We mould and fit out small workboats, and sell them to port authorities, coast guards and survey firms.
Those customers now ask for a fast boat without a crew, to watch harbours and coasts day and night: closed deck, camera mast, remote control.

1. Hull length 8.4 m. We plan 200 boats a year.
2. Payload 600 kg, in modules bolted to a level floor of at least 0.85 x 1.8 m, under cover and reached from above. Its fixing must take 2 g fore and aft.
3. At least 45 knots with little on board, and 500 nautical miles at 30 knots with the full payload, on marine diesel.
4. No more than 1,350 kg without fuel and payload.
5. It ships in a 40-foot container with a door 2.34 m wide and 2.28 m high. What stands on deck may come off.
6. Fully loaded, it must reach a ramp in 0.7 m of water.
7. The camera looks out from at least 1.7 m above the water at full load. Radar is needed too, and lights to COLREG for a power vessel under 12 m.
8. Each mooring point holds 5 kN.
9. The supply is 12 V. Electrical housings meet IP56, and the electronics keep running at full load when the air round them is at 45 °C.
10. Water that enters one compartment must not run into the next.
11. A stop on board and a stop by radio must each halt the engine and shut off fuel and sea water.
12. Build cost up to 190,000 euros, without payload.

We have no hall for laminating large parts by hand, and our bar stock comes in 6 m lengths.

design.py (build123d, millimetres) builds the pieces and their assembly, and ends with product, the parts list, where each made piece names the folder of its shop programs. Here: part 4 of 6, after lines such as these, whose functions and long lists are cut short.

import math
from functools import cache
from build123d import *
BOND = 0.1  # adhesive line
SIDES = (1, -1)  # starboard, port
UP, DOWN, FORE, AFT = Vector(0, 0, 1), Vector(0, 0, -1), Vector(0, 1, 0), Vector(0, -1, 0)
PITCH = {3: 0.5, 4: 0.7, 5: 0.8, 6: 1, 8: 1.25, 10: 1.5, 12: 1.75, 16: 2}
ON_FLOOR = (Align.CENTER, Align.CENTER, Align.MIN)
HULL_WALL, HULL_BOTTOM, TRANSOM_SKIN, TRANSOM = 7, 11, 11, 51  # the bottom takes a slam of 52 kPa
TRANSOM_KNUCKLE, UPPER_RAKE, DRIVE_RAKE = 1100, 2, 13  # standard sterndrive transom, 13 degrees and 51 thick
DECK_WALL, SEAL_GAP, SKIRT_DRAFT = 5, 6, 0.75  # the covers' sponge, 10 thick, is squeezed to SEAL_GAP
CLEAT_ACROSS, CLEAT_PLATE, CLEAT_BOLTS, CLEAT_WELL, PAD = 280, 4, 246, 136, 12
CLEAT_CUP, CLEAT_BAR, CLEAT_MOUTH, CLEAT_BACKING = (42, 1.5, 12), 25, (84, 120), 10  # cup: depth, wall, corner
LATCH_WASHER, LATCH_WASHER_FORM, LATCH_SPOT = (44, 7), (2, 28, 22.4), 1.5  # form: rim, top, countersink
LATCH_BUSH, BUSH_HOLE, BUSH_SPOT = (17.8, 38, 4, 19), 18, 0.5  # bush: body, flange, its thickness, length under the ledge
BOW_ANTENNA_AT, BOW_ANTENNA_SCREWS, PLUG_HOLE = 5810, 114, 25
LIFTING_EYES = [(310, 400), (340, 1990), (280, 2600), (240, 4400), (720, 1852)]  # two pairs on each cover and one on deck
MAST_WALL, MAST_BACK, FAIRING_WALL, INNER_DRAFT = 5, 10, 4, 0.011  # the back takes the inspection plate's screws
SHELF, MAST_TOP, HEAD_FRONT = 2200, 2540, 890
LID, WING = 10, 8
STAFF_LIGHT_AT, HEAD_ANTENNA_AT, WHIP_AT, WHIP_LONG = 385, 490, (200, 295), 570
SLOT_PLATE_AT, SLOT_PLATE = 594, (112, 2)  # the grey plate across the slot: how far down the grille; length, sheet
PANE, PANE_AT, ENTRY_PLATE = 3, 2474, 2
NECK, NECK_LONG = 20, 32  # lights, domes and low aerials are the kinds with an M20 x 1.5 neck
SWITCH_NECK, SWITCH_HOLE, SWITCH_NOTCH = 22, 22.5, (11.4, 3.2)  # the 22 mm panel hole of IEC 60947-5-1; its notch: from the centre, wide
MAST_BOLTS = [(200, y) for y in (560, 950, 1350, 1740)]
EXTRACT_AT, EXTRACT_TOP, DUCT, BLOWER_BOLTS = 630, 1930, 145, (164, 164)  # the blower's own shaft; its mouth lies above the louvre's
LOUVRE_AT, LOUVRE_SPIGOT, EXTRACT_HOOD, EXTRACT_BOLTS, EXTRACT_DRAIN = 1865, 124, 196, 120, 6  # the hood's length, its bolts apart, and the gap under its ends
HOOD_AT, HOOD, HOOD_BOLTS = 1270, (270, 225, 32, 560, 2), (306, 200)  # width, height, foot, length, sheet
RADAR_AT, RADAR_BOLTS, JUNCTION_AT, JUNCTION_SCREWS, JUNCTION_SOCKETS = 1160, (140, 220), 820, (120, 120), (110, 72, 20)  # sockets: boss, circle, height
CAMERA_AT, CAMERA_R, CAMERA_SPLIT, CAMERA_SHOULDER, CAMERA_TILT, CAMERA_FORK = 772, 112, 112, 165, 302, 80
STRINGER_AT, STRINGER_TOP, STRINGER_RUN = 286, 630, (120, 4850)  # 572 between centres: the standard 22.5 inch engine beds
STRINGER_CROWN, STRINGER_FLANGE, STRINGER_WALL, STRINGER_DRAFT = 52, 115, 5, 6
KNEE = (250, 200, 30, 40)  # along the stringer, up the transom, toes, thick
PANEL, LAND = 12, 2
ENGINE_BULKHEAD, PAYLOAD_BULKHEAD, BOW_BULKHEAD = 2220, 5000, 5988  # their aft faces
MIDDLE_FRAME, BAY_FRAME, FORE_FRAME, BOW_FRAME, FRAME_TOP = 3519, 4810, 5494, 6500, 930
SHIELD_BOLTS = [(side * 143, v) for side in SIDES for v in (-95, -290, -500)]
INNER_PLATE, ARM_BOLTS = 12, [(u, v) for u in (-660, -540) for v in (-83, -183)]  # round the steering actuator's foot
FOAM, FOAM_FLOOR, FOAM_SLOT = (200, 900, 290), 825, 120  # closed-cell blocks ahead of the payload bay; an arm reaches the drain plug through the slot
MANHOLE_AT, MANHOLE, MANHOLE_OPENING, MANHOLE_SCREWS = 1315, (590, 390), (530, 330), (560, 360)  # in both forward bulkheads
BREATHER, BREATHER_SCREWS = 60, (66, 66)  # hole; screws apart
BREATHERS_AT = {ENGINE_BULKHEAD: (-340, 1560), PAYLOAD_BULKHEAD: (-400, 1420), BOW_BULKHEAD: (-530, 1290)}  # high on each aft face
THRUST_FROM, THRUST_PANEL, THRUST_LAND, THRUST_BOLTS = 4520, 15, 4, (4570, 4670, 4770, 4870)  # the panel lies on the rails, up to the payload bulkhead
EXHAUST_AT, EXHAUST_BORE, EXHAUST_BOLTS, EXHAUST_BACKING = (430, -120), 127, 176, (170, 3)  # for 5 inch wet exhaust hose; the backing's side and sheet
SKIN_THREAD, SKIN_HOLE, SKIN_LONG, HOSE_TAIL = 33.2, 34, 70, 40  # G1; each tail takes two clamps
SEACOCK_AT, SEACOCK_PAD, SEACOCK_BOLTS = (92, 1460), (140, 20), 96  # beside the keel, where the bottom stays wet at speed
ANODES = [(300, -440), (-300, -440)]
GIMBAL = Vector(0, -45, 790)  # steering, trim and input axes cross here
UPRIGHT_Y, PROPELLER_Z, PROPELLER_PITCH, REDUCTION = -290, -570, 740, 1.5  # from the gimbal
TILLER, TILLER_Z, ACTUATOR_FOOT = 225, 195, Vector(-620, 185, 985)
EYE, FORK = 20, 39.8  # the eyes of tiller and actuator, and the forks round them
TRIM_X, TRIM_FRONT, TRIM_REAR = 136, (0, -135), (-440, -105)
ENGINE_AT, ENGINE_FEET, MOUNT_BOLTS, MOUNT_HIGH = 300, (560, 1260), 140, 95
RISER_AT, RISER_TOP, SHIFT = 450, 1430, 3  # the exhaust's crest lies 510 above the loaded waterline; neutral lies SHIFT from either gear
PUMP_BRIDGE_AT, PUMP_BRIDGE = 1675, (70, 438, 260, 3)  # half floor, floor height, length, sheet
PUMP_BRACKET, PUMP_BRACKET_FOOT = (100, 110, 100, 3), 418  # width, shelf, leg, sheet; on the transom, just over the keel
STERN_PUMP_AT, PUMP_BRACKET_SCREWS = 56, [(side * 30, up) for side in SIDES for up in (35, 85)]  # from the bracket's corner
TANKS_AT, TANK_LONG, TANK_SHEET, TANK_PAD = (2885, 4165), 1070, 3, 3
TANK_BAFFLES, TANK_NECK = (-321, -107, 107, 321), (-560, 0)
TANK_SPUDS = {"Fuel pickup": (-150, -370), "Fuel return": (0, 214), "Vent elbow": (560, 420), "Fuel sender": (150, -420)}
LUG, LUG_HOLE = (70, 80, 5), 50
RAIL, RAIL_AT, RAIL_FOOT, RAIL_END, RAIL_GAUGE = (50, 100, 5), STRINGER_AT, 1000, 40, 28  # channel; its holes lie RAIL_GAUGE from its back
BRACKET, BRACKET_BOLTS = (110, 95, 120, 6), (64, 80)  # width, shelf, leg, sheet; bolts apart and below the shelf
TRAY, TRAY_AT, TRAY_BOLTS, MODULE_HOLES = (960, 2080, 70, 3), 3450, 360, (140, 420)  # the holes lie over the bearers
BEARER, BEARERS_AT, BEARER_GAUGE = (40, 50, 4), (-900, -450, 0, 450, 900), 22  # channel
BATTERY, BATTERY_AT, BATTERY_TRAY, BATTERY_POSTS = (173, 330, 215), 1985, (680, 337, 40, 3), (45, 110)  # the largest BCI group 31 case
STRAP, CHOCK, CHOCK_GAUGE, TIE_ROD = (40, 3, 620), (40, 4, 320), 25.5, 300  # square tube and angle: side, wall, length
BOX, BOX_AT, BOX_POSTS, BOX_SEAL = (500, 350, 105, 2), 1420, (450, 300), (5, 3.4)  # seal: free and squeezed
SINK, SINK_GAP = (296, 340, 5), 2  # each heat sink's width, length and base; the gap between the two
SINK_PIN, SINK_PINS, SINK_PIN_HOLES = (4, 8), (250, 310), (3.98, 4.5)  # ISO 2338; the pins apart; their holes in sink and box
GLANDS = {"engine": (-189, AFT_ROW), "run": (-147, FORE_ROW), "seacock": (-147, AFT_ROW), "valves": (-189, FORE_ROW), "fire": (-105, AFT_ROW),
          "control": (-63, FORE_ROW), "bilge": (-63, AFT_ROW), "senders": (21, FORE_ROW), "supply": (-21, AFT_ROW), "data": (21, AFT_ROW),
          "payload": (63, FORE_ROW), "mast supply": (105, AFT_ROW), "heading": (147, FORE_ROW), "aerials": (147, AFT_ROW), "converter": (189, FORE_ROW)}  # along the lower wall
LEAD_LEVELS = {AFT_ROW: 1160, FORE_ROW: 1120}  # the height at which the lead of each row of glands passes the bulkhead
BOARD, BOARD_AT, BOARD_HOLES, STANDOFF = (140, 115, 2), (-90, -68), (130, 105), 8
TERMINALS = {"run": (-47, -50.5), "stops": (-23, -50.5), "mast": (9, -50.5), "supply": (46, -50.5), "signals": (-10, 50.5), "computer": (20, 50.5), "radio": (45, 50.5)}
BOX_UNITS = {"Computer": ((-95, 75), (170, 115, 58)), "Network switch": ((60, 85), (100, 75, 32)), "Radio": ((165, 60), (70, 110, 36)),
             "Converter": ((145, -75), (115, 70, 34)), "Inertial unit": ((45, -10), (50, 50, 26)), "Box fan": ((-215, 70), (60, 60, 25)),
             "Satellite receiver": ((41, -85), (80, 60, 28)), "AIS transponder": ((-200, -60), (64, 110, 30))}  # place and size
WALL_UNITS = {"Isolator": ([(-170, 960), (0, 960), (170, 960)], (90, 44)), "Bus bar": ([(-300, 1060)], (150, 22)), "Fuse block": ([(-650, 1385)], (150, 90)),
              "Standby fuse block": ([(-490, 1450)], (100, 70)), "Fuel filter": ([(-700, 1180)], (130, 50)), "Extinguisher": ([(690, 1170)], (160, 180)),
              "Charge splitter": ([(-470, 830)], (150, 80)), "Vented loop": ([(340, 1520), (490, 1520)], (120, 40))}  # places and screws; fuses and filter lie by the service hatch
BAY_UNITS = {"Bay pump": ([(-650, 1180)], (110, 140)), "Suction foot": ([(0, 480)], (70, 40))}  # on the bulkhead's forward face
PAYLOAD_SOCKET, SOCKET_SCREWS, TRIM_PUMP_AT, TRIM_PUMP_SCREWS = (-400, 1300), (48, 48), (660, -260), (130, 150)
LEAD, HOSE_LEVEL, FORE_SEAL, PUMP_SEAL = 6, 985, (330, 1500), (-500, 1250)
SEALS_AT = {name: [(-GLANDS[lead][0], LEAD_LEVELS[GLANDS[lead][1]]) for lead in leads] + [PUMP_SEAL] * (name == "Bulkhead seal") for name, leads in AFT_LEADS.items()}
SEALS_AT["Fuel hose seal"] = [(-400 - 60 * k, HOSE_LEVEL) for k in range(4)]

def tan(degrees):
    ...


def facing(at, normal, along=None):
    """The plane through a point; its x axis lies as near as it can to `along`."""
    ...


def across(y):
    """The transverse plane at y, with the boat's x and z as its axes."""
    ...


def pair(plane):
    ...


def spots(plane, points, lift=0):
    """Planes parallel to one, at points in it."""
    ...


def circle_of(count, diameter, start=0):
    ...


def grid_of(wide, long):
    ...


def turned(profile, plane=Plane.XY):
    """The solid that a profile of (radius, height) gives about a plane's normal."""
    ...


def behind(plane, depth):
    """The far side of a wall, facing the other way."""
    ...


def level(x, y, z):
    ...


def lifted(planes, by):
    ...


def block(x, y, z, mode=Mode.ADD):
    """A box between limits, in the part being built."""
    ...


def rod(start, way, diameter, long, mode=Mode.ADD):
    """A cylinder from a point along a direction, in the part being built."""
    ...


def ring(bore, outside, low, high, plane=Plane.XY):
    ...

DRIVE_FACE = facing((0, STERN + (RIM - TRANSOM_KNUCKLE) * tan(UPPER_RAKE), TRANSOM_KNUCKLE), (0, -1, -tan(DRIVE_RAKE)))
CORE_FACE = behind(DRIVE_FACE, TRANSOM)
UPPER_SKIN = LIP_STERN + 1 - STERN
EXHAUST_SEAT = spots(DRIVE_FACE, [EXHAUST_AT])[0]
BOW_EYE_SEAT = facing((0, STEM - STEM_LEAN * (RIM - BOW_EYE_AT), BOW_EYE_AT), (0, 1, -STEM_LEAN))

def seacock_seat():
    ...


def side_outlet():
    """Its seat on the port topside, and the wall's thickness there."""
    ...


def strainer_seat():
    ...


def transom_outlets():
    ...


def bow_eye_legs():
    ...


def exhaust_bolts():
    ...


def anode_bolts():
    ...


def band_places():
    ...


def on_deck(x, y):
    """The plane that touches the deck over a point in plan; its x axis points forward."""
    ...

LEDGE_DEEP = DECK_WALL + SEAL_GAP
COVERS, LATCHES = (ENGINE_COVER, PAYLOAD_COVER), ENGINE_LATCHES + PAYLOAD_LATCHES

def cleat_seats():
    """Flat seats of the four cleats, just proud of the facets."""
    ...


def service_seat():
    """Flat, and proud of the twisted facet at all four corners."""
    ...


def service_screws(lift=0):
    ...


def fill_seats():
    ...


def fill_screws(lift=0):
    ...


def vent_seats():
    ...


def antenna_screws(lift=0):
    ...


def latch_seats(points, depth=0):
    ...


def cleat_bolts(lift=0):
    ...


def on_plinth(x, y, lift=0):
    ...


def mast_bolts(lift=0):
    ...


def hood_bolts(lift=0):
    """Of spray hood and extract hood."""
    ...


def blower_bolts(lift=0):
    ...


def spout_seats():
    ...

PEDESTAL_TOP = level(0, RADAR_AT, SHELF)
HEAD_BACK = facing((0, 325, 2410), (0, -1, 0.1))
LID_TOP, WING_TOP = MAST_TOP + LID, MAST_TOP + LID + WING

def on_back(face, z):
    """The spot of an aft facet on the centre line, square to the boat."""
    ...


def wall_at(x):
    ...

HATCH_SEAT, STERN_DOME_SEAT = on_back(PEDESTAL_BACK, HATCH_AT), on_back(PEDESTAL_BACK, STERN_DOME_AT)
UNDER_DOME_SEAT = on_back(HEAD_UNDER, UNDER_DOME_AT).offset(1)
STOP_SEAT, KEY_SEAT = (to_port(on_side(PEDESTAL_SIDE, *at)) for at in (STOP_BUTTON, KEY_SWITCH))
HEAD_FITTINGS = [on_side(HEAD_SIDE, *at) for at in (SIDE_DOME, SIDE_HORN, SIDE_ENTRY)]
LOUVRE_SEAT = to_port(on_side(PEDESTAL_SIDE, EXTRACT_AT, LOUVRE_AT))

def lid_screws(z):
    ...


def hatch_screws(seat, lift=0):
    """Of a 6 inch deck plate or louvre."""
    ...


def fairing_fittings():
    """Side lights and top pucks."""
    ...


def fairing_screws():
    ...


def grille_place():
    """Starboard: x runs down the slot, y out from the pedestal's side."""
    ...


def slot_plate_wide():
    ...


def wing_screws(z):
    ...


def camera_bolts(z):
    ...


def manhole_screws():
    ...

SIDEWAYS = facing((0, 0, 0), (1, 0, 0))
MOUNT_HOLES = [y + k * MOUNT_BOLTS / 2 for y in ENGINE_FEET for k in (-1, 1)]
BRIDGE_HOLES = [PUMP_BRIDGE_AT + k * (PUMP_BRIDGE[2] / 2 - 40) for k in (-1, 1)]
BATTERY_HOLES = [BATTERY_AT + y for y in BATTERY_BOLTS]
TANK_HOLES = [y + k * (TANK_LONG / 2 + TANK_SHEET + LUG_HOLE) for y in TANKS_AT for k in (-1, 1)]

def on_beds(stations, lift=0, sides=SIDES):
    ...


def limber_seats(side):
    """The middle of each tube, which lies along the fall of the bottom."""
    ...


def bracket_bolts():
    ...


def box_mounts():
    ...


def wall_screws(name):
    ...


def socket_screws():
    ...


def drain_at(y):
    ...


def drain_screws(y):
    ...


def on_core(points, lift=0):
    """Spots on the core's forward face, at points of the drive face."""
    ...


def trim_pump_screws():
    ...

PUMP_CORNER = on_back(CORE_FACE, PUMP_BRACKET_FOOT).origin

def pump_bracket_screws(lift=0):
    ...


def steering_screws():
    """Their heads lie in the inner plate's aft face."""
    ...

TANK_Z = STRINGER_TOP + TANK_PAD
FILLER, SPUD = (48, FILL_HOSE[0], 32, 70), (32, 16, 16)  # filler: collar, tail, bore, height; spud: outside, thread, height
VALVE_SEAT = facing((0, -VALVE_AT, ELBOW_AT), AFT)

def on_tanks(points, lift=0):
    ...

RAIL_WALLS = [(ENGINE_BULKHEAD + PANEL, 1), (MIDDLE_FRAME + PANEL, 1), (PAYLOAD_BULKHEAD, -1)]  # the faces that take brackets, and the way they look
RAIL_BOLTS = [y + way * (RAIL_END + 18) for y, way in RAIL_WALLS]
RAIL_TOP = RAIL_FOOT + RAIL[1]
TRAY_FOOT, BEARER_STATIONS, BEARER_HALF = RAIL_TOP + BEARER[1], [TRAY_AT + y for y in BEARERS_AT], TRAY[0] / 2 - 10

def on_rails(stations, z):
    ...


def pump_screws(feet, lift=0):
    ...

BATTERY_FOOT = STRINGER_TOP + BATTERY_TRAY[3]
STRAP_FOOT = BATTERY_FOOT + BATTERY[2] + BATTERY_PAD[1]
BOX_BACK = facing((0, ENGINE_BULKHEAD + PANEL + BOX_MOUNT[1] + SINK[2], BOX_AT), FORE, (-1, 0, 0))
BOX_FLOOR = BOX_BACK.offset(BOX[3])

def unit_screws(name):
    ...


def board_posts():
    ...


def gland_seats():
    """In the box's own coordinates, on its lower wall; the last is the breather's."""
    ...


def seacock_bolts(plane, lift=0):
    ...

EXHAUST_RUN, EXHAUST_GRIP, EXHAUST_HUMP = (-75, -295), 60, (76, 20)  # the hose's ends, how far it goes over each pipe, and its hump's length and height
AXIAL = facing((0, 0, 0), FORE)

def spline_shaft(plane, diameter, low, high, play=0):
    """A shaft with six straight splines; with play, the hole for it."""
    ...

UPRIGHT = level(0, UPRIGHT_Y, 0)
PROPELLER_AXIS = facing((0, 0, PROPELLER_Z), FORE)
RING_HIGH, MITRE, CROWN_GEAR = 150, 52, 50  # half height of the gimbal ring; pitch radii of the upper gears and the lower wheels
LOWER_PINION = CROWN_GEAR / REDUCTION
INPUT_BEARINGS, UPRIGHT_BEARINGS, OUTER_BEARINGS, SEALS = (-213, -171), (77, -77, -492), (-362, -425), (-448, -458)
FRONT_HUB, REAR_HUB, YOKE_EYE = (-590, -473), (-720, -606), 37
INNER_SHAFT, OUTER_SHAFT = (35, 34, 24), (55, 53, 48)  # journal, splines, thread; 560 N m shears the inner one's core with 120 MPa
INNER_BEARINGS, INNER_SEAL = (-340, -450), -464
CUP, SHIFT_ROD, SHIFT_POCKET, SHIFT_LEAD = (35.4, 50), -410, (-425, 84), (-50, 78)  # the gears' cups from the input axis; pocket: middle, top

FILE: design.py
def yoke(way, pins):
    """Fork of the universal joint, behind the cross along `way`; its eyes lie along `pins`."""
    with BuildPart() as fork:
        for side in SIDES:
            with BuildSketch(Plane(Vector(pins) * side * YOKE_EYE, way, pins)):
                Circle(14)
                with Locations((31, 0)):
                    Rectangle(62, 22)
                Circle(8.05, mode=Mode.SUBTRACT)
            extrude(amount=6, both=True)
        with Locations(Plane(Vector(way) * 57, way, pins)):
            Box(14, 22, 86)
    return fork.part


def make_input_shaft():
    coupler = ENGINE_AT - GIMBAL.Y
    with BuildPart() as shaft:
        add(yoke(FORE, (1, 0, 0)))
        add(turned([(0, 60), (19, 60), (19, 111.9), (15, 111.9), (15, 131.1), (19, 131.1), (19, 136), (15, 136), (15, coupler - 55), (0, coupler - 55)], AXIAL))
        add(spline_shaft(AXIAL, 30, coupler - 55, coupler + 30))
    return shaft.part


def make_joint_cross():
    with BuildPart() as cross:
        for plane in (SIDEWAYS, Plane.XY):
            add(turned([(0, -43), (8, -43), (8, -30.9), (11, -30.9), (11, 30.9), (8, 30.9), (8, 43), (0, 43)], plane))
        Sphere(17)
    return cross.part


def bevel(radius, distance, way, apex=0):
    """Profile of a bevel gear's pitch cone, from its small end to its back; the teeth aren't drawn"""
    return [(radius * 0.68 - 0.4, apex + way * distance * 0.68), (radius - 0.4, apex + way * distance), (radius - 8, apex + way * (distance + 12))]


def make_input_pinion():
    gear = bevel(MITRE, MITRE, 1, UPRIGHT_Y)
    with BuildPart() as pinion:
        add(yoke(AFT, UP))
        add(turned([(0, gear[0][1]), *gear, (22, gear[2][1]), (22, -222.1), (17.45, -222.1), (17.45, -161.9), (22, -161.9), (22, -60), (0, -60)], AXIAL))
    return pinion.part


def make_vertical_shaft():
    """With the splines for the clutch cone, and the lower pinion."""
    pinion, back = bevel(LOWER_PINION, CROWN_GEAR, 1, PROPELLER_Z), MITRE + 12.1
    with BuildPart() as shaft:
        add(turned([(0, 88), (14.95, 88), (14.95, 68.4), (19, 68.4), (19, back), (14.95, back), (14.95, -back), (19, -back), (19, -68.4),
                    (14.95, -68.4), (14.95, -500.6), (19, -500.6), (19, pinion[2][1]), *pinion[::-1], (0, pinion[0][1])], UPRIGHT))
        add(spline_shaft(UPRIGHT, 36, 0.1 - CUP[1], CUP[1] - 0.1))
    return shaft.part


def cup_radius(z):
    return 28 - (z - CUP[0]) / 5


def clutch_gear(way):
    """Runs free on the vertical shaft until the cone grips its cup."""
    gear = bevel(MITRE, MITRE, way)
    return turned([(15, way * CUP[1]), (cup_radius(CUP[1]), way * CUP[1]), (cup_radius(CUP[0]), gear[0][1]), *gear, (15, gear[2][1])], UPRIGHT)


def make_ahead_gear():
    return clutch_gear(-1)


def make_astern_gear():
    return clutch_gear(1)


def make_clutch_cone():
    """In ahead; its splines are helical, so that the torque draws it into the cup"""
    half = [(21, 5), (28, 5), (28, 20), *((cup_radius(z + SHIFT) - 0.03, z) for z in (CUP[0] - SHIFT, 45)), (0, 45)]
    with BuildPart() as cone:
        add(turned([*half, *((r, -z) for r, z in half[::-1])], UPRIGHT.offset(-SHIFT)))
        add(spline_shaft(UPRIGHT, 36, -60, 60, 0.05), mode=Mode.SUBTRACT)
    return cone.part


def make_shift_fork():
    """On the actuator's rod."""
    with BuildPart() as fork:
        with BuildSketch(UPRIGHT.offset(-SHIFT)):
            Circle(32)
            with Locations((0, SHIFT_ROD - UPRIGHT_Y - 10)):
                Rectangle(20, 100, align=(Align.CENTER, Align.MIN))
            Circle(21.2, mode=Mode.SUBTRACT)
            split(bisect_by=Plane.XZ, keep=Keep.TOP)
        extrude(amount=4.9, both=True)
        rod((0, SHIFT_ROD, -SHIFT), UP, 12, 63)
    return fork.part


def make_shift_actuator():
    """Motor, lead screw and position sensor in one case."""
    with BuildPart() as case:
        with BuildSketch(level(0, *SHIFT_POCKET)):
            RectangleRounded(116, 86, 28)
        extrude(amount=-70)
        rod((0, SHIFT_ROD, 0), UP, 12.1, 60 + 2 * SHIFT + 0.1, Mode.SUBTRACT)
    return case.part


def make_inner_shaft():
    journal, splines, end = INNER_SHAFT
    gear, r = bevel(CROWN_GEAR, LOWER_PINION, 1, UPRIGHT_Y), journal / 2 - 0.05
    with BuildPart() as shaft:
        add(turned([(0, -222), (12.45, -222), (12.45, -239.6), (17, -239.6), (17, gear[2][1]), *gear[::-1], (20, gear[0][1]), (20, gear[0][1] - 45.2), (r, gear[0][1] - 45.2),
                    (r, REAR_HUB[1]), (0, REAR_HUB[1])], PROPELLER_AXIS))
        add(spline_shaft(PROPELLER_AXIS, splines, *REAR_HUB))
        add(ring(0, end, REAR_HUB[0] - 28, REAR_HUB[0], PROPELLER_AXIS))
    return shaft.part


def make_outer_shaft():
    journal, splines, end = OUTER_SHAFT
    gear, r = bevel(CROWN_GEAR, LOWER_PINION, -1, UPRIGHT_Y), journal / 2 - 0.05
    with BuildPart() as shaft:
        add(turned([(0, gear[0][1]), *gear, (32, gear[2][1]), (32, -351.9), (r, -351.9), (r, -435.1), (31, -435.1), (31, -439), (r, -439), (r, FRONT_HUB[1]), (0, FRONT_HUB[1])], PROPELLER_AXIS))
        add(spline_shaft(PROPELLER_AXIS, splines, *FRONT_HUB))
        add(ring(0, end, REAR_HUB[1] + 1, FRONT_HUB[0], PROPELLER_AXIS))
        seats = [(y - 10, y + 10) for y in INNER_BEARINGS] + [(INNER_SEAL - 2, INNER_SEAL + 2)]
        add([ring(0, INNER_SHAFT[0] + 1, -700, -300, PROPELLER_AXIS), *(ring(0, 42, *seat, PROPELLER_AXIS) for seat in seats)], mode=Mode.SUBTRACT)
    return shaft.part


def make_input_bearing():
    return ring(35, 72, -9, 9, AXIAL)


def make_upright_bearing():
    return ring(30, 62, -8.5, 8.5)


def make_outer_bearing():
    return ring(OUTER_SHAFT[0], 90, -10, 10, AXIAL)


def make_inner_bearing():
    return ring(INNER_SHAFT[0], 42, -10, 10, AXIAL)


def make_inner_seal():
    return ring(INNER_SHAFT[0] - 0.4, 42, INNER_SEAL - 2, INNER_SEAL + 2, PROPELLER_AXIS)


def make_nose_bearing():
    return ring(25, 52, -239.5, -223.5, PROPELLER_AXIS)


def make_shaft_seal():
    return ring(OUTER_SHAFT[0], 72, -4, 4, AXIAL)


def propeller(blades, hand, tip, hub, ends, spline):
    """Built about its hub's middle, along y; each section of a blade lies at the angle of the pitch."""
    long = ends[1] - ends[0]
    with BuildPart() as blade:
        for share, chord, thick in ((0, 92, 16), (0.2, 110, 12), (0.4, 126, 9), (0.6, 134, 7), (0.8, 118, 5), (0.93, 82, 4), (1, 36, 3)):
            radius = hub - 14 + (tip - hub + 14) * share
            angle = hand * math.degrees(math.atan(PROPELLER_PITCH / (2 * math.pi * radius)))
            with BuildSketch(Plane((-hand * 30 * share**2, 0, radius)).rotated((0, 0, angle))):
                with BuildLine():
                    for side in SIDES:
                        ThreePointArc((-chord / 2, 0), (0, side * thick / 2), (chord / 2, 0))
                make_face()
        loft()
    with BuildPart() as part:
        add(ring(0, 2 * hub, -long / 2, long / 2, AXIAL))
        for k in range(blades):
            add(blade.part, rotation=(0, 360 * k / blades + 20, 0))
        add(spline_shaft(AXIAL, spline, -long, long, 0.05), mode=Mode.SUBTRACT)
    return part.part


def make_front_propeller():
    return propeller(4, -1, 195, 60, FRONT_HUB, OUTER_SHAFT[1])


def make_rear_propeller():
    return propeller(3, 1, 178, 52, REAR_HUB, INNER_SHAFT[1])


def propeller_nut(thread, flats, high, cone=0):
    with BuildPart() as nut:
        with BuildSketch():
            RegularPolygon(flats / 2, 6, major_radius=False)
        extrude(amount=high)
        if cone:
            Cone(46, 12, cone, align=ON_FLOOR)
        Cylinder(thread / 2, 64 if cone else 2 * high, mode=Mode.SUBTRACT)
    return nut.part


def make_front_propeller_nut():
    return propeller_nut(OUTER_SHAFT[2], 70, 14)


def make_rear_propeller_nut():
    return propeller_nut(INNER_SHAFT[2], 36, 62, 44)


TRIM_SPAN = math.dist(TRIM_FRONT, TRIM_REAR)
TRIM_WAY = Vector(0, TRIM_REAR[0] - TRIM_FRONT[0], TRIM_REAR[1] - TRIM_FRONT[1]).normalized()


def trim_places():
    """z runs from the front eye to the rear one."""
    return [Plane(GIMBAL + Vector(side * TRIM_X, *TRIM_FRONT), (1, 0, 0), TRIM_WAY) for side in SIDES]


def make_trim_cylinder():
    with BuildPart() as barrel:
        add(turned([(0, 14), (12, 14), (12, 36), (26, 46), (26, 305), (10.05, 305), (10.05, 285), (20, 285), (20, 155), (0, 155)]))
        add(ring(20.1, 40, -13.8, 13.8, SIDEWAYS))
    return barrel.part


def make_trim_rod():
    with BuildPart() as ram:
        add(turned([(0, 169), (19.95, 169), (19.95, 206), (10, 206), (10, TRIM_SPAN - 14), (0, TRIM_SPAN - 14)]))
        add(ring(20.1, 40, -13.8, 13.8, facing((0, 0, TRIM_SPAN), (1, 0, 0))))
    return ram.part


# ================================================================ steering actuator: bought, built along x from its foot
TILLER_PIN = GIMBAL + Vector(0, TILLER, TILLER_Z)
ACTUATOR_SPAN, ACTUATOR_WAY = (TILLER_PIN - ACTUATOR_FOOT).length, (TILLER_PIN - ACTUATOR_FOOT).normalized()
ACTUATOR_PLACE = Plane(ACTUATOR_FOOT, ACTUATOR_WAY, UP)


def make_steering_actuator():
    """Brushless motor, planetary stage and screw in one tube; the controller sits on top."""
    with BuildPart() as case:
        add(turned([(0, 72), (30, 72), (40, 82), (40, 215), (28, 227), (28, 440), (12.55, 440), (12.55, 420), (18, 420), (18, 90), (0, 90)], SIDEWAYS))
        block((0, 78), (-14, 14), (-EYE / 2, EYE / 2))
        Cylinder(20, EYE)
        Cylinder(8.03, 2 * EYE, mode=Mode.SUBTRACT)
        block((90, 205), (-34, 34), (25, 72))
    return case.part


def make_steering_rod():
    with BuildPart() as ram:
        add(turned([(0, 225), (17.95, 225), (17.95, 290), (12.5, 290), (12.5, ACTUATOR_SPAN - 40), (0, ACTUATOR_SPAN - 40)], SIDEWAYS))
        block((ACTUATOR_SPAN - 52, ACTUATOR_SPAN), (-18, 18), (-FORK / 2, FORK / 2))
        with Locations((ACTUATOR_SPAN, 0, 0)):
            Cylinder(18, FORK)
            Cylinder(8.03, 2 * FORK, mode=Mode.SUBTRACT)
            Box(80, 40, EYE + 0.6, mode=Mode.SUBTRACT)
    return ram.part


# ================================================================ standard fasteners
FLATS = {6: 10, 8: 13, 10: 16, 12: 18, 16: 24, NECK: 30, SWITCH_NECK: 30, SKIN_THREAD: 41}


def shank(thread, long):
    return [(0, -long), (thread / 2 - 0.6, -long), (thread / 2, 0.6 - long)]


def hexagon(thread, high):
    with BuildPart() as head:
        with BuildSketch():
            RegularPolygon(FLATS[thread] / 2, 6, major_radius=False)
        extrude(amount=high)
    return head.part


@cache
def hex_bolt(thread, long):
    with BuildPart() as bolt:
        add(hexagon(thread, {6: 4, 8: 5.3, 10: 6.4, 12: 7.5, 16: 10}[thread]))
        add(turned([*shank(thread, long), (thread / 2, 0), (0, 0)]))
    return bolt.part


@cache
def socket_screw(thread, long, sunk=False):
    """Button head, or countersunk."""
    d = thread
    head = [(d / 2, -0.62 * d), (1.12 * d, 0), (0, 0)] if sunk else [(d / 2, 0), (0.875 * d, 0), (0.875 * d, 0.1 * d), (0.75 * d, 0.3 * d), (0.38 * d, 0.55 * d), (0, 0.55 * d)]
    with BuildPart() as screw:
        add(turned([*shank(d, long), *head]))
        with BuildSketch(Plane.XY.offset(head[-1][1])):
            RegularPolygon(0.31 * d, 6, major_radius=False)
        extrude(amount=-0.35 * d, mode=Mode.SUBTRACT)
    return screw.part


@cache
def pan_screw(thread, long, pointed=True):
    tip = [(0, -long), (0.5, -long), (thread / 2, 0.8 * thread - long)] if pointed else shank(thread, long)
    return turned([*tip, (thread / 2, 0), (0.94 * thread, 0), (0.94 * thread, 0.4 * thread), (0.6 * thread, 0.8 * thread), (0, 0.8 * thread)])


@cache
def nut(thread, high, insert=0):
    with BuildPart() as part:
        add(hexagon(thread, high))
        if insert:
            Cylinder(FLATS[thread] * 0.45, high + insert, align=ON_FLOOR)
        Cylinder(thread / 2, 4 * high, mode=Mode.SUBTRACT)
    return part.part


def washer(thread):
    bore, outside, thick = {4: (4.3, 9, 0.8), 6: (6.4, 12, 1.6), 8: (8.4, 16, 1.6), 10: (10.5, 20, 2), 12: (13, 24, 2.5), 16: (17, 30, 3)}[thread]
    return ring(bore, outside, 0, thick)


def large_washer(thread):
    """ISO 7093."""
    bore, outside, thick = {10: (10.5, 30, 2.5), 12: (13, 37, 3)}[thread]
    return ring(bore, outside, 0, thick)


BONDED_NUTS = {6: 9, 8: 9, 10: 11}  # height by thread


def bonded_nut(thread):
    high = BONDED_NUTS[thread]
    return turned([(thread / 2, 0), (13, 0), (13, 1.5), (thread / 2 + 2.5, 1.5), (thread / 2 + 2.5, high), (thread / 2, high)])


def make_pivot_screw():
    """Shoulder screw 16 x 40, M12."""
    return turned([*shank(12, 58), (6, -40), (7.98, -40), (7.98, 0), (12, 0), (12, 10), (0, 10)])


def make_tie_rod():
    return turned([*shank(12, TIE_ROD), (6, 0), (0, 0)])


def make_standoff():
    return ring(3, 4.2, 0, STANDOFF)


# ================================================================ where the copies sit; fasteners go in against each plane's normal
def backs(planes, depth):
    return [behind(plane, depth) for plane in planes]

def hull_seats():
    engine_wall, payload_wall = across(ENGINE_BULKHEAD), across(PAYLOAD_BULKHEAD)
    shield, arm, anodes = (spots(DRIVE_FACE, points) for points in (SHIELD_BOLTS, ARM_BOLTS, anode_bolts()))
    aft_bolts, middle_bolts, fore_bolts = ([facing((x, y, z), FORE * way) for x, z in bracket_bolts()] for y, way in RAIL_WALLS)
    bracket_backs = backs(aft_bolts, PANEL) + backs(middle_bolts, 2 * PANEL) + backs(fore_bolts, PANEL)
    rail_bolts, bearer_bolts = on_rails(RAIL_BOLTS, RAIL_FOOT + RAIL[2]), on_rails(BEARER_STATIONS, RAIL_TOP + BEARER[2])
    on_bearers = lambda places: [level(side * x, y, TRAY_FOOT) for y in BEARER_STATIONS for x in places for side in SIDES]
    thrust_bolts, (side_seat, side_wall) = on_rails(THRUST_BOLTS, RAIL_TOP + THRUST_PANEL), side_outlet()
    forward_walls = (PAYLOAD_BULKHEAD, BOW_BULKHEAD)
    manholes = [spots(across(y), [(0, MANHOLE_AT)])[0] for y in forward_walls]
    breathers = [spots(across(y), [at])[0] for y, at in BREATHERS_AT.items()]
    bay_wall = lambda points, lift=0: [facing((x, ENGINE_BULKHEAD + PANEL + lift, z), FORE, (-1, 0, 0)) for x, z in points]
    foam = lambda x, y, z=FOAM_FLOOR: [level(side * x, y, z) for side in SIDES]
    inner_foam, outer_foam = (FOAM_SLOT + FOAM[0]) / 2, (FOAM_SLOT + FOAM[0]) / 2 + FOAM[0] + 2
    blocks = [behind(seacock_seat(), HULL_BOTTOM + 2 * BOND), strainer_seat()]
    seacock, strainer = lifted(blocks, SEACOCK_PAD[1])
    knee = on_back(CORE_FACE.offset(BOND), STRINGER_TOP + BOND).origin
    strap_top = STRAP_FOOT + STRAP[0] - STRINGER_TOP
    pivots = [level(*(at + UP * FORK / 2)) for at in (ACTUATOR_FOOT, TILLER_PIN)]
    tank_ends = [(y + k * (TANK_LONG / 2 + TANK_SHEET), k) for y in TANKS_AT for k in (-1, 1)]
    upright = lambda y: Plane((0, y, TANK_Z), (1, 0, 0), AFT)
    pumps = [level(0, PUMP_CORNER.Y + STERN_PUMP_AT, PUMP_BRACKET_FOOT + PUMP_BRACKET[3]), level(0, PUMP_BRIDGE_AT, PUMP_BRIDGE[1])]
    return {
        "Bed bar": on_beds([0], -STRINGER_WALL), "Aft band": band_places(), "Fore band": band_places(),
        "Limber tube": limber_seats(1) + limber_seats(-1), "Transom knee": [facing(knee + Vector(side * STRINGER_AT + KNEE[3] / 2, 0, 0), (1, 0, 0)) for side in SIDES],
        "Bow eye": [BOW_EYE_SEAT], "Bow eye washer": backs(bow_eye_legs(), TRANSOM_SKIN), "Bow eye nut": backs(bow_eye_legs(), TRANSOM_SKIN + 3),
        "Buoyancy block": [*foam(inner_foam, BOW_BULKHEAD), *foam(outer_foam, BOW_BULKHEAD), *foam(FOAM[0] / 2 + 2, BOW_BULKHEAD + PANEL + FOAM[1]),
                           *foam(outer_foam, BOW_BULKHEAD - 38, FOAM_FLOOR + FOAM[2])],
        "Rail bracket": [Plane((side * RAIL_AT, y, RAIL_FOOT), FORE * way, DOWN) for y, way in RAIL_WALLS for side in SIDES],
        "Post doubler": spots(across(MIDDLE_FRAME - PANEL), [(side * RAIL_AT, RAIL_FOOT) for side in SIDES]), "Post bolt": lifted(middle_bolts, BRACKET[3]),
        "Bracket bolt": lifted(aft_bolts + fore_bolts, BRACKET[3]), "Bracket washer": bracket_backs, "Bracket nut": lifted(bracket_backs, 2),
        "Payload rail": [Plane((side * (RAIL_AT - RAIL_GAUGE), 0, RAIL_FOOT + RAIL[1] / 2), (side, 0, 0), UP * side) for side in SIDES],
        "Rail bolt": rail_bolts, "Rail nut": backs(rail_bolts, RAIL[2] + BRACKET[3]),
        "Tray bearer": [Plane((0, y - BEARER_GAUGE, RAIL_TOP + BEARER[1] / 2), FORE, UP) for y in BEARER_STATIONS],
        "Bearer bolt": backs(bearer_bolts, BEARER[2] + RAIL[2]), "Bearer nut": bearer_bolts,
        "Tray bolt": lifted(on_bearers([TRAY_BOLTS]), TRAY[3]), "Tray nut": backs(on_bearers([TRAY_BOLTS, *MODULE_HOLES]), BEARER[2]),
        "Thrust washer": thrust_bolts, "Thrust bolt": lifted(thrust_bolts, 2.5), "Thrust nut": backs(thrust_bolts, THRUST_PANEL + RAIL[2]),
        "Tank shell": [level(0, y, TANK_Z) for y in TANKS_AT], "Tank top": on_tanks([(0, 0)], -TANK_SHEET),
        "Tank end": [upright(y - k * TANK_SHEET / 2) for y, k in tank_ends],
        "Tank baffle": [upright(y + step) for y in TANKS_AT for step in TANK_BAFFLES],
        "Tank lug": [Plane((side * STRINGER_AT, y, STRINGER_TOP), FORE * k, UP) for y, k in tank_ends for side in SIDES],
        "Tank pad": on_beds(TANKS_AT), "Tank bolt": on_beds(TANK_HOLES, LUG[2]),
        "Filler neck": on_tanks([TANK_NECK]), "Tank spud": on_tanks(TANK_SPUDS.values()),
        **{name: on_tanks([at], SPUD[2]) for name, at in TANK_SPUDS.items()},
        "Fuel valve": [Plane(Location(seat) * Location(VALVE_SEAT)) for seat in on_tanks([TANK_SPUDS["Fuel pickup"]], SPUD[2])],
        "Shield washer": backs(shield, TRANSOM + INNER_PLATE), "Shield bolt": backs(shield, TRANSOM + INNER_PLATE + 2.5),
        "Arm washer": arm, "Arm bolt": lifted(arm, 3), "Plate washer": backs(arm, TRANSOM + INNER_PLATE), "Arm nut": backs(arm, TRANSOM + INNER_PLATE + 2.5),
        "Steering screw": steering_screws(), "Pivot screw": pivots, "Pivot nut": backs(pivots, 40),
        "Engine mount": on_beds(ENGINE_FEET), "Mount washer": on_beds(MOUNT_HOLES, 8), "Mount bolt": on_beds(MOUNT_HOLES, 10.5),
        "Jack nut": on_beds(ENGINE_FEET, MOUNT_HIGH - 17.8), "Jack washer": on_beds(ENGINE_FEET, MOUNT_HIGH - 3),
        "Foot washer": on_beds(ENGINE_FEET, MOUNT_HIGH + 20), "Engine nut": on_beds(ENGINE_FEET, MOUNT_HIGH + 23),
        "Hose clamp": [EXHAUST_SEAT.offset(end - way * step) for end, way in zip(EXHAUST_RUN, SIDES) for step in (15, 42)],
        "Anode": spots(DRIVE_FACE, ANODES), "Anode bolt": lifted(anodes, 3), "Anode washer": backs(anodes, TRANSOM), "Anode nut": backs(anodes, TRANSOM + 1.6),
        "Exhaust backing": backs([EXHAUST_SEAT], TRANSOM), "Exhaust bolt": lifted(exhaust_bolts(), 3), "Exhaust nut": backs(exhaust_bolts(), TRANSOM + EXHAUST_BACKING[1]),
        "Skin fitting": [*transom_outlets(), side_seat], "Skin nut": [*backs(transom_outlets(), UPPER_SKIN * math.cos(math.radians(UPPER_RAKE))), behind(side_seat, side_wall)],
        "Sea inlet": [seacock_seat()], "Seacock block": blocks, "Seacock": [seacock], "Strainer": [strainer],
        "Seacock bolt": seacock_bolts(seacock, 10), "Strainer bolt": seacock_bolts(strainer, 10),
        "Trim pump": on_core([TRIM_PUMP_AT]), "Trim pump screw": on_core(trim_pump_screws(), 3),
        "Bridge bolt": on_beds(BRIDGE_HOLES, PUMP_BRIDGE[3]),
        "Pump bracket": [Plane(PUMP_CORNER, FORE, UP)], "Pump bracket screw": pump_bracket_screws(PUMP_BRACKET[3]),
        "Bilge pump": pumps, "Pump screw": pump_screws(pumps, 3),
        "Battery": [level(k * (BATTERY[0] + 0.5), BATTERY_AT, BATTERY_FOOT) for k in (-1, 0, 1)],
        "Battery chock": [Plane((side * (STRINGER_AT - CHOCK_GAUGE), BATTERY_AT, BATTERY_FOOT), (side, 0, 0), UP) for side in SIDES],
        "Battery bolt": on_beds(BATTERY_HOLES, BATTERY_TRAY[3] + CHOCK[1]), "Tie rod": on_beds([BATTERY_AT], TIE_ROD - 18), "Tie rod nut": on_beds([BATTERY_AT], BATTERY_TRAY[3] + CHOCK[1]),
        "Strap washer": on_beds([BATTERY_AT], strap_top), "Strap nut": on_beds([BATTERY_AT], strap_top + 2.5),
        **{name: spots(engine_wall, places) for name, (places, _) in WALL_UNITS.items()},
        "Wall screw": spots(engine_wall, [p for name in WALL_UNITS for p in wall_screws(name)], 3),
        **{name: bay_wall(places) for name, (places, _) in BAY_UNITS.items()}, "Bay screw": bay_wall([p for name in BAY_UNITS for p in wall_screws(name)], 3),
        "Payload socket": backs(spots(engine_wall, [PAYLOAD_SOCKET]), PANEL), "Socket screw": backs(spots(engine_wall, socket_screws()), PANEL + 3),
        **{name: spots(engine_wall, places) + (spots(payload_wall, [FORE_SEAL]) if name == "Bulkhead seal" else []) for name, places in SEALS_AT.items()},
        "Bulkhead hatch": manholes, "Bulkhead lid": manholes, "Bulkhead hatch screw": [p for seat in manholes for p in spots(seat, manhole_screws(), 3)],
        "Drain plug": [spots(across(y), [drain_at(y)])[0] for y in forward_walls], "Drain screw": [p for y in forward_walls for p in spots(across(y), drain_screws(y), 3)],
        "Breather": breathers, "Breather screw": [p for seat in breathers for p in spots(seat, grid_of(*BREATHER_SCREWS), 3)],
        "Mount screw": spots(engine_wall, box_mounts())}


def box_seats():
    posts = grid_of(*BOX_POSTS)
    lid = BOX[2] + BOX_SEAL[1] + BOX[3]
    units = spots(BOX_BACK, [p for name in BOX_UNITS for p in unit_screws(name)])
    glands = [Plane(Location(BOX_BACK) * Location(seat)) for seat in gland_seats()]
    return {
        "Sink pin": spots(BOX_BACK, grid_of(*SINK_PINS), -SINK[2]),
        "Box mount": spots(BOX_BACK, posts, -SINK[2]), "Box post": spots(BOX_FLOOR, posts), "Box lid": [behind(BOX_BACK.offset(lid), 0)],
        "Box washer": spots(BOX_BACK, posts, lid), "Box screw, thread lock": spots(BOX_BACK, posts, lid + 1.6),
        **{name: spots(BOX_FLOOR, [at]) for name, (at, _) in BOX_UNITS.items()},
        "Unit washer": backs(units, SINK[2]), "Unit screw, thread lock": backs(units, SINK[2] + 0.8),
        "Standoff": spots(BOX_BACK, board_posts()), "Control board": spots(BOX_BACK, [BOARD_AT], STANDOFF),
        "Board screw": spots(BOX_BACK, board_posts(), STANDOFF + BOARD[2]),
        "Cable gland": glands[:-1], "Box breather": glands[-1:], "Gland nut": backs(glands, BOX[3])}


def deck_seats():
    eyes = latch_seats(LIFTING_EYES)
    return {
        "Latch bush": latch_seats(LATCHES, LEDGE_DEEP + DECK_WALL - BUSH_SPOT), "Latch washer": latch_seats(LATCHES, LATCH_SPOT),
        "Latch screw": latch_seats(LATCHES, LATCH_SPOT - LATCH_WASHER[1]), "Gutter spout": spout_seats(),
        "Cleat plate": cleat_seats(), "Cleat cup": lifted(cleat_seats(), -CLEAT_CUP[0]), "Cleat screw": cleat_bolts(CLEAT_PLATE),
        "Cleat bar": [Plane(seat.offset(CLEAT_PLATE / 2).origin, seat.x_dir, seat.y_dir) for seat in cleat_seats()],
        "Cleat backing": backs(cleat_seats(), PAD),
        "Bow antenna": [on_deck(0, BOW_ANTENNA_AT)], "Antenna screw": antenna_screws(3), "Antenna nut": backs(antenna_screws(), DECK_WALL),
        "Deck fill": fill_seats(), "Filler cap": fill_seats(), "Fill screw": fill_screws(3), "Fill nut": backs(fill_screws(), DECK_WALL + 2 * BOND),
        "Vent fitting": vent_seats(), "Vent nut": backs(vent_seats(), DECK_WALL + 2 * BOND),
        "Service hatch": [service_seat()], "Service screw": service_screws(3),
        "Lifting eye": eyes, "Eye washer": backs(eyes, DECK_WALL), "Eye nut": backs(eyes, DECK_WALL + 2.5)}


def mast_seats():
    domes, horns, entries = (pair(seat) for seat in HEAD_FITTINGS)
    cameras, on_fairing, extract = [*domes, STERN_DOME_SEAT, UNDER_DOME_SEAT], fairing_fittings(), on_plinth(0, EXTRACT_AT)
    on_top = [level(0, STAFF_LIGHT_AT, WING_TOP), level(0, HEAD_ANTENNA_AT, WING_TOP), level(*WHIP_AT, WING_TOP)]
    under = lambda planes, reach: [behind(p, wall_at(abs(p.origin.X) + reach)) for p in planes]
    return {
        "Dome camera": cameras, "Camera dome": lifted(cameras, 14), "Horn": horns, "Cable entry": lifted(entries, ENTRY_PLATE),
        "Stop button": [STOP_SEAT], "Key switch": [KEY_SEAT], "Entry plate": [entries[0], behind(entries[1].offset(ENTRY_PLATE), 0)],
        "Mast nut": backs([*domes, *horns, *entries], MAST_WALL) + under([STERN_DOME_SEAT.offset(MAST_WALL - MAST_BACK)], 15) + [behind(UNDER_DOME_SEAT, MAST_WALL + 2.1)],
        "Switch nut": backs([STOP_SEAT, KEY_SEAT], MAST_WALL), "Louvre": [LOUVRE_SEAT], "Louvre screw": hatch_screws(LOUVRE_SEAT, 3),
        "Extract hood": [extract], "Extract end": [Plane(p.origin, extract.x_dir, -extract.y_dir) for p in spots(extract, [(0, way * (EXTRACT_HOOD + HOOD[4]) / 2) for way in SIDES])],
        "Slot plate": pair(spots(grille_place(), [(SLOT_PLATE_AT, slot_plate_wide() / 2 + 4)], SLOT_PLATE[1] / 2 + BOND)[0]),
        "Head window": [on_back(HEAD_BACK, PANE_AT).offset(BOND)], "Inspection plate": [HATCH_SEAT], "Hatch screw": hatch_screws(HATCH_SEAT, 3),
        "Staff light": on_top[:1], "Head antenna": on_top[1:2], "Whip aerial": on_top[2:], "Top nut": backs(on_top[:2], WING + LID) + backs(on_top[2:], WING),
        "Wing screw": wing_screws(WING_TOP), "Lid screw": lid_screws(LID_TOP), "Camera screw": backs(camera_bolts(MAST_TOP), 0),
        "Lid nut": under(lid_screws(MAST_TOP), 13), "Fairing nut": backs(fairing_screws(), FAIRING_WALL + MAST_WALL), "Fairing screw": fairing_screws(),
        "Side light": on_fairing[:2], "Side lens": lifted(on_fairing[:2], 5), "Top puck": on_fairing[2:], "Light nut": backs(on_fairing, FAIRING_WALL),
        "Radar": [PEDESTAL_TOP], "Radar bolt": under(spots(PEDESTAL_TOP, grid_of(*RADAR_BOLTS)), 6),
        "Foot nut": lifted(mast_bolts(), wall_at(MAST_BOLTS[0][0] + 13)), "Mast washer": backs(mast_bolts(), PAD), "Mast bolt": backs(mast_bolts(), PAD + 1.6),
        "Spray hood": [on_plinth(0, HOOD_AT)], "Hood bolt": hood_bolts(HOOD[4]), "Hood nut": backs(hood_bolts(), PAD),
        "Blower": [behind(on_plinth(0, EXTRACT_AT), PAD)], "Blower bolt": blower_bolts(), "Blower nut": backs(blower_bolts(), PAD + 3),
        "Junction box": [on_plinth(0, JUNCTION_AT)], "Junction screw": backs(spots(on_plinth(0, JUNCTION_AT), grid_of(*JUNCTION_SCREWS)), PAD)}


def drive_seats():
    at = lambda x, y, z: level(*(GIMBAL + Vector(x, y, z)))
    aft_of = lambda y: facing(GIMBAL + Vector(0, y, PROPELLER_Z), AFT)
    return {
        "Swivel bush": [at(0, 0, RING_HIGH + 0.2), at(0, 0, -RING_HIGH - 32.2)],
        "Input bearing": [at(0, y, 0) for y in INPUT_BEARINGS], "Upright bearing": [at(0, UPRIGHT_Y, z) for z in UPRIGHT_BEARINGS],
        "Outer bearing": [at(0, y, PROPELLER_Z) for y in OUTER_BEARINGS], "Shaft seal": [at(0, y, PROPELLER_Z) for y in SEALS],
        "Inner bearing": [at(0, y, PROPELLER_Z) for y in INNER_BEARINGS],
        "Trim cylinder": trim_places(), "Trim rod": trim_places(),
        "Front propeller": [at(0, sum(FRONT_HUB) / 2, PROPELLER_Z)], "Rear propeller": [at(0, sum(REAR_HUB) / 2, PROPELLER_Z)],
        "Front propeller nut": [aft_of(FRONT_HUB[0])], "Rear propeller nut": [aft_of(REAR_HUB[0])]}


CAMERA_FOOT = Vector(0, CAMERA_AT, LID_TOP)
CAMERA_EYE = CAMERA_FOOT + UP * CAMERA_TILT


# ================================================================ words for the product
GREY, DARK, BLACK, WHITE = "#8f8c98 paint", "#565c68 paint", "#1b1b1d paint", "#f1f1ee paint"
ANODISED = "black anodised aluminium"
GELCOAT = "#8f8c98 plastic"  # hull and deck take their colour in the mould
ALLOY, PLATE, EXTRUSION, STAINLESS, CAST = "aluminium 5052-H32", "aluminium 6061-T6", "aluminium 6063-T6", "stainless steel 316", "aluminium A356"
ENGINE = "marine diesel engine, six cylinders, sea-water cooled, 257 kW at 3800 rpm, with 12 V starter, alternator and control unit"
DRIVE = "sterndrive with transom assembly, trim cylinders, cone clutch, shift actuator 12 V 60 W and bevel gearbox 1.5:1 for two propellers"
ACTUATOR = "electric steering actuator 12 V 600 W, 8 kN, stroke 240, with holding brake, absolute sensor and CAN"
CAMERA = "marine pan and tilt camera 24 V 60 W, with two direct-drive servo motors, thermal and 30x zoom, IP67"
DOME = "dome camera 12 V 3 W, IP68"
SIDE_LAMP = "LED side light 12 V 2 W"
OUTLET = "transom outlet 127 with flap, for a wet, water-cooled exhaust"
SERVICE = "watertight access hatch 400 x 180, with lid"
MANWAY = "watertight bulkhead hatch 530 x 330, with lid"
SEACOCK = "flanged ball seacock 1-1/4 inch, with spring-shut actuator 12 V 15 W, IP68"
SHAFTING = "stainless steel 17-4PH"


def made(name, material, finish, **more):
    return {name: {"folder": name.lower().replace(" ", "_"), "material": material, "finish": finish, **more}}


def bought(name, sold_as, grams, finish, material, *threads):
    return {name: {"bought": sold_as, "grams": grams, "finish": finish, "material": material, **({"threads": list(threads)} if threads else {})}}


def standard(size, *names, finish="stainless steel"):
    return {name: {"bought": size, "finish": finish} for name in names}


def thread(male, d, start, end, pitch=None):
    return {"male": male, "d": d, "pitch": pitch or PITCH[d], "from": list(start), "to": list(end)}


def tapped(d, planes, depth):
    """Holes that go in against the planes' normals."""
    return [thread(False, d, p.origin, p.offset(-depth).origin) for p in planes]


def tapped_below(d, points, depth):
    return tapped(d, [behind(p, 0) for p in spots(Plane.XY, points)], depth)


NECK_THREAD = thread(True, NECK, (0, 0, 0), (0, 0, -NECK_LONG), 1.5)
SWITCH_THREAD = thread(True, SWITCH_NECK, (0, 0, 0), (0, 0, -NECK_LONG), 1.5)
SPUD_THREAD = thread(True, SPUD[1], (0, 0, 0), (0, 0, -14), 1.5)


def first(*names):
    return [f"{name}-1" for name in names]


def copies(*names):
    """All copies of these pieces."""
    return [f"{name}-{k + 1}" for name in names for k in range(len(seats.get(name, [0])))]


def joined(how, pieces, onto):
    """Joins each copy to one piece, or shares the copies out among several in turn."""
    onto = [onto] if isinstance(onto, str) else onto
    return [[copy, onto[k * len(onto) // len(pieces)], how] for k, copy in enumerate(pieces)]


def half_of(name):
    """The half of the mast on which each copy sits."""
    return ["Mast starboard-1" if seat.origin.X > 0 else "Mast port-1" for seat in seats[name]]


def put(pieces, way=UP, travel=300):
    return {"put": pieces, "from": [round(v, 5) for v in Vector(way).normalized()], "travel": travel}


def fit(*names, travel=50, back=False, outboard=0, ahead=0, side=None, only=slice(None), then=()):
    """Steps that bring copies in along the normals of their seats; under an overhang they come down beside it first."""
    steps = []
    for name in names:
        paths = {}
        for copy, seat in zip(copies(name)[only], seats[name][only]):
            if side not in (None, (seat.origin.X > 1) - (seat.origin.X < -1)):
                continue
            moves = [seat.z_dir * (-travel if back else travel), *then]
            if outboard or ahead:
                moves += [Vector(outboard * math.copysign(1, seat.origin.X), ahead, 0), UP * 900]
            paths.setdefault(tuple(tuple(round(v, 3) for v in move) for move in moves), []).append(copy)
        steps += [{"put": pieces, "path": [list(move) for move in path]} for path, pieces in paths.items()]
    return steps


def group(name, steps, *path):
    """Built aside, then brought in along a path that is given from its place outward."""
    return [{"group": name, "steps": steps}, {"put": [f"@{name}"], "path": [list(move) for move in path]}]


def hinge(name, on, moves, at, axis, **more):
    return {"name": name, "type": "hinge", "on": on, "moves": moves, "at": list(at), "axis": list(axis), **more}


def slide(name, on, moves, at, axis, **more):
    return hinge(name, on, moves, at, axis, **more) | {"type": "slide"}


# ================================================================ cables and hoses
# They are clipped every 300 or so, and hoses have two clamps on each tail; clips, plugs and the small hoses' clamps aren't drawn
RED, DULL, BLUE, GREEN = "red rubber", "black rubber", "blue rubber", "green rubber"


def cable(d, finish, *corners, on="hull", ends_on=None):
    """Straight runs between corners, joined by bends of four diameters' radius where there is room."""
    points = [Vector(p) for p in corners]
    ways = [(b - a).normalized() for a, b in zip(points, points[1:])]
    room = [(b - a).length * (0.48 if 0 < k < len(ways) - 1 else 0.95) for k, (a, b) in enumerate(zip(points, points[1:]))]
    through = [(points[0], ways[0])]
    for k, corner in enumerate(points[1:-1]):
        lead = min(4 * d * max(tan(ways[k].get_angle(ways[k + 1]) / 2), 0.5), room[k], room[k + 1])
        through += [(corner - ways[k] * lead, ways[k]), (corner + ways[k + 1] * lead, ways[k + 1])]
    through.append((points[-1], ways[-1]))
    bodies = [on] * (len(through) - 1) + [ends_on or on]
    return {"d": d, "finish": finish, "through": [[body, [round(v, 1) for v in p], [round(v, 3) for v in way]] for body, (p, way) in zip(bodies, through)]}


def into(seat, lead=40):
    """The last run, square onto a fitting's neck."""
    return [seat.offset(-NECK_LONG - lead).origin, seat.offset(-NECK_LONG).origin]


def trunk(k, x, low):
    """Up ahead of the engine and over it to one of the junction box's sockets; this run is left slack, so that the cover lifts enough to unplug it."""
    socket = spots(on_plinth(0, JUNCTION_AT), circle_of(5, JUNCTION_SOCKETS[1], 90), -JUNCTION_SOCKETS[2])[k]
    return [(x, 1960, low), (x, 1960, 1560), socket.offset(-160).origin, socket.origin]


def in_box(*points):
    return [BOX_BACK.from_local_coords(point) for point in points]


def gland(name, start=-145, aft=None):
    """From `start` in the box down through a gland, and on through the bulkhead as far as `aft`."""
    u, w = GLANDS[name]
    return in_box((u, start, w), (u, LEAD_LEVELS[w] - BOX_AT, w)) + ([(-u, aft, LEAD_LEVELS[w])] if aft else [])


def terminal(name, w=None, along=0):
    """From a terminal of the board, straight out to w; without w the lead leaves over the board's edge."""
    u, v = (a + b for a, b in zip(BOARD_AT, TERMINALS[name]))
    return in_box((u + along, v, STANDOFF + BOARD[2] + 10), *([(u + along, v, w)] if w else []))


def fuse_way(k, z):
    """From one of the fuse block's ways down to z."""
    (x, top), = WALL_UNITS["Fuse block"][0]
    return [(x - 50 + 20 * k, ENGINE_BULKHEAD - 20, at) for at in (top - 50, z)]


def on_trim_pump(u, w):
    return seats["Trim pump"][0].from_local_coords((u, 0, w))

def power_cables():
    wall, studs = ENGINE_BULKHEAD - 22, [(-355 + 22 * k, ENGINE_BULKHEAD - 34, 1060) for k in range(6)]
    aft_of = lambda p, y: (p[0], y, p[2])
    posts = [(seat.origin.X, BATTERY_AT + BATTERY_POSTS[1]) for seat in seats["Battery"]]
    contactors = [x for x, _ in WALL_UNITS["Isolator"][0]]
    anodes = [seat.offset(8).origin for seat in seats["Anode nut"][::3]]
    return [
        *[cable(12, RED, (x + BATTERY_POSTS[0], y + 9, 857), (x + 20, wall, 857), (x + 20, wall, 929)) for x, y in posts],
        *[cable(12, DULL, (x - BATTERY_POSTS[0], y, 866), (x - BATTERY_POSTS[0], y, 950), aft_of(stud, 2100), stud) for (x, y), stud in zip(posts, studs[3:])],
        cable(14, RED, (-204, wall, 960), (-335, wall, 960), (-335, 640, 925), (-205, 640, 925), (-205, 560, 925)),  # starter
        cable(14, DULL, studs[1], aft_of(studs[1], 1460), (-100, 1460, 1020), (-100, 1340, 1020)),  # engine earth
        cable(12, RED, (-250, 1180, 980), (-250, 1120, 980), (-390, 1120, 880), (-390, 1900, 830), (-470, 2040, 830), (-470, 2170, 830)),  # alternator
        *[cable(10, RED, (-405, wall + 6, z), (x - 15, wall + 6, z), (x - 15, wall + 6, 929)) for x, z in zip(contactors, (845, 825, 805))],  # charging
        *[cable(4, DULL, (x + 15, 2210, 991), (x + 15, 2210, 1015), (x + 155, 2210, 1015), (x + 155, 2210, 991)) for x in contactors[:2]],  # the contactors' coils
        cable(12, RED, (0, wall, 991), (0, 2208, 1045), (-170, 2208, 1045), (-290, 2208, 1200), (-290, 2208, 1370), (-585, 2208, 1370)),  # house
        cable(12, DULL, studs[2], aft_of(studs[2], 2150), (-320, 2150, 1350), (-480, 2190, 1350), (-585, 2190, 1350)),
        cable(12, DULL, *fuse_way(0, 1290), (-620, 1900, 1290), (-480, 1100, 1260), (-480, 500, 1140), (-480, 330, 1040), (-480, 218, 1040), ends_on="actuator"),
        cable(8, DULL, *fuse_way(1, 1270), (-600, 1900, 1265), (-500, 1100, 1230), (-500, 560, 1120), (-400, 300, 900), (-85, 270, 900), (-85, 160, 880), (-85, 62, 880)),  # shift
        cable(12, DULL, *fuse_way(2, 1250), (-560, 1860, 1240), (530, 1830, 1200), (550, 800, 1100), (680, 420, 930), on_trim_pump(20, 200), on_trim_pump(20, 115)),
        cable(10, RED, (204, wall, 960), (260, wall, 960), (260, 2030, 960), (260, 2030, 1280), (-394, 2030, 1296), (-394, 2206, 1296)),  # payload
        cable(10, DULL, studs[0], aft_of(studs[0], 2120), (-406, 2120, 1296), (-406, 2206, 1296)),
        *[cable(4, GREEN, nut, nut + FORE * 30, bolt.offset(40).origin, bolt.offset(7.5).origin) for nut, bolt in zip(anodes, seats["Shield bolt"][2::3])]]  # anodes to drive
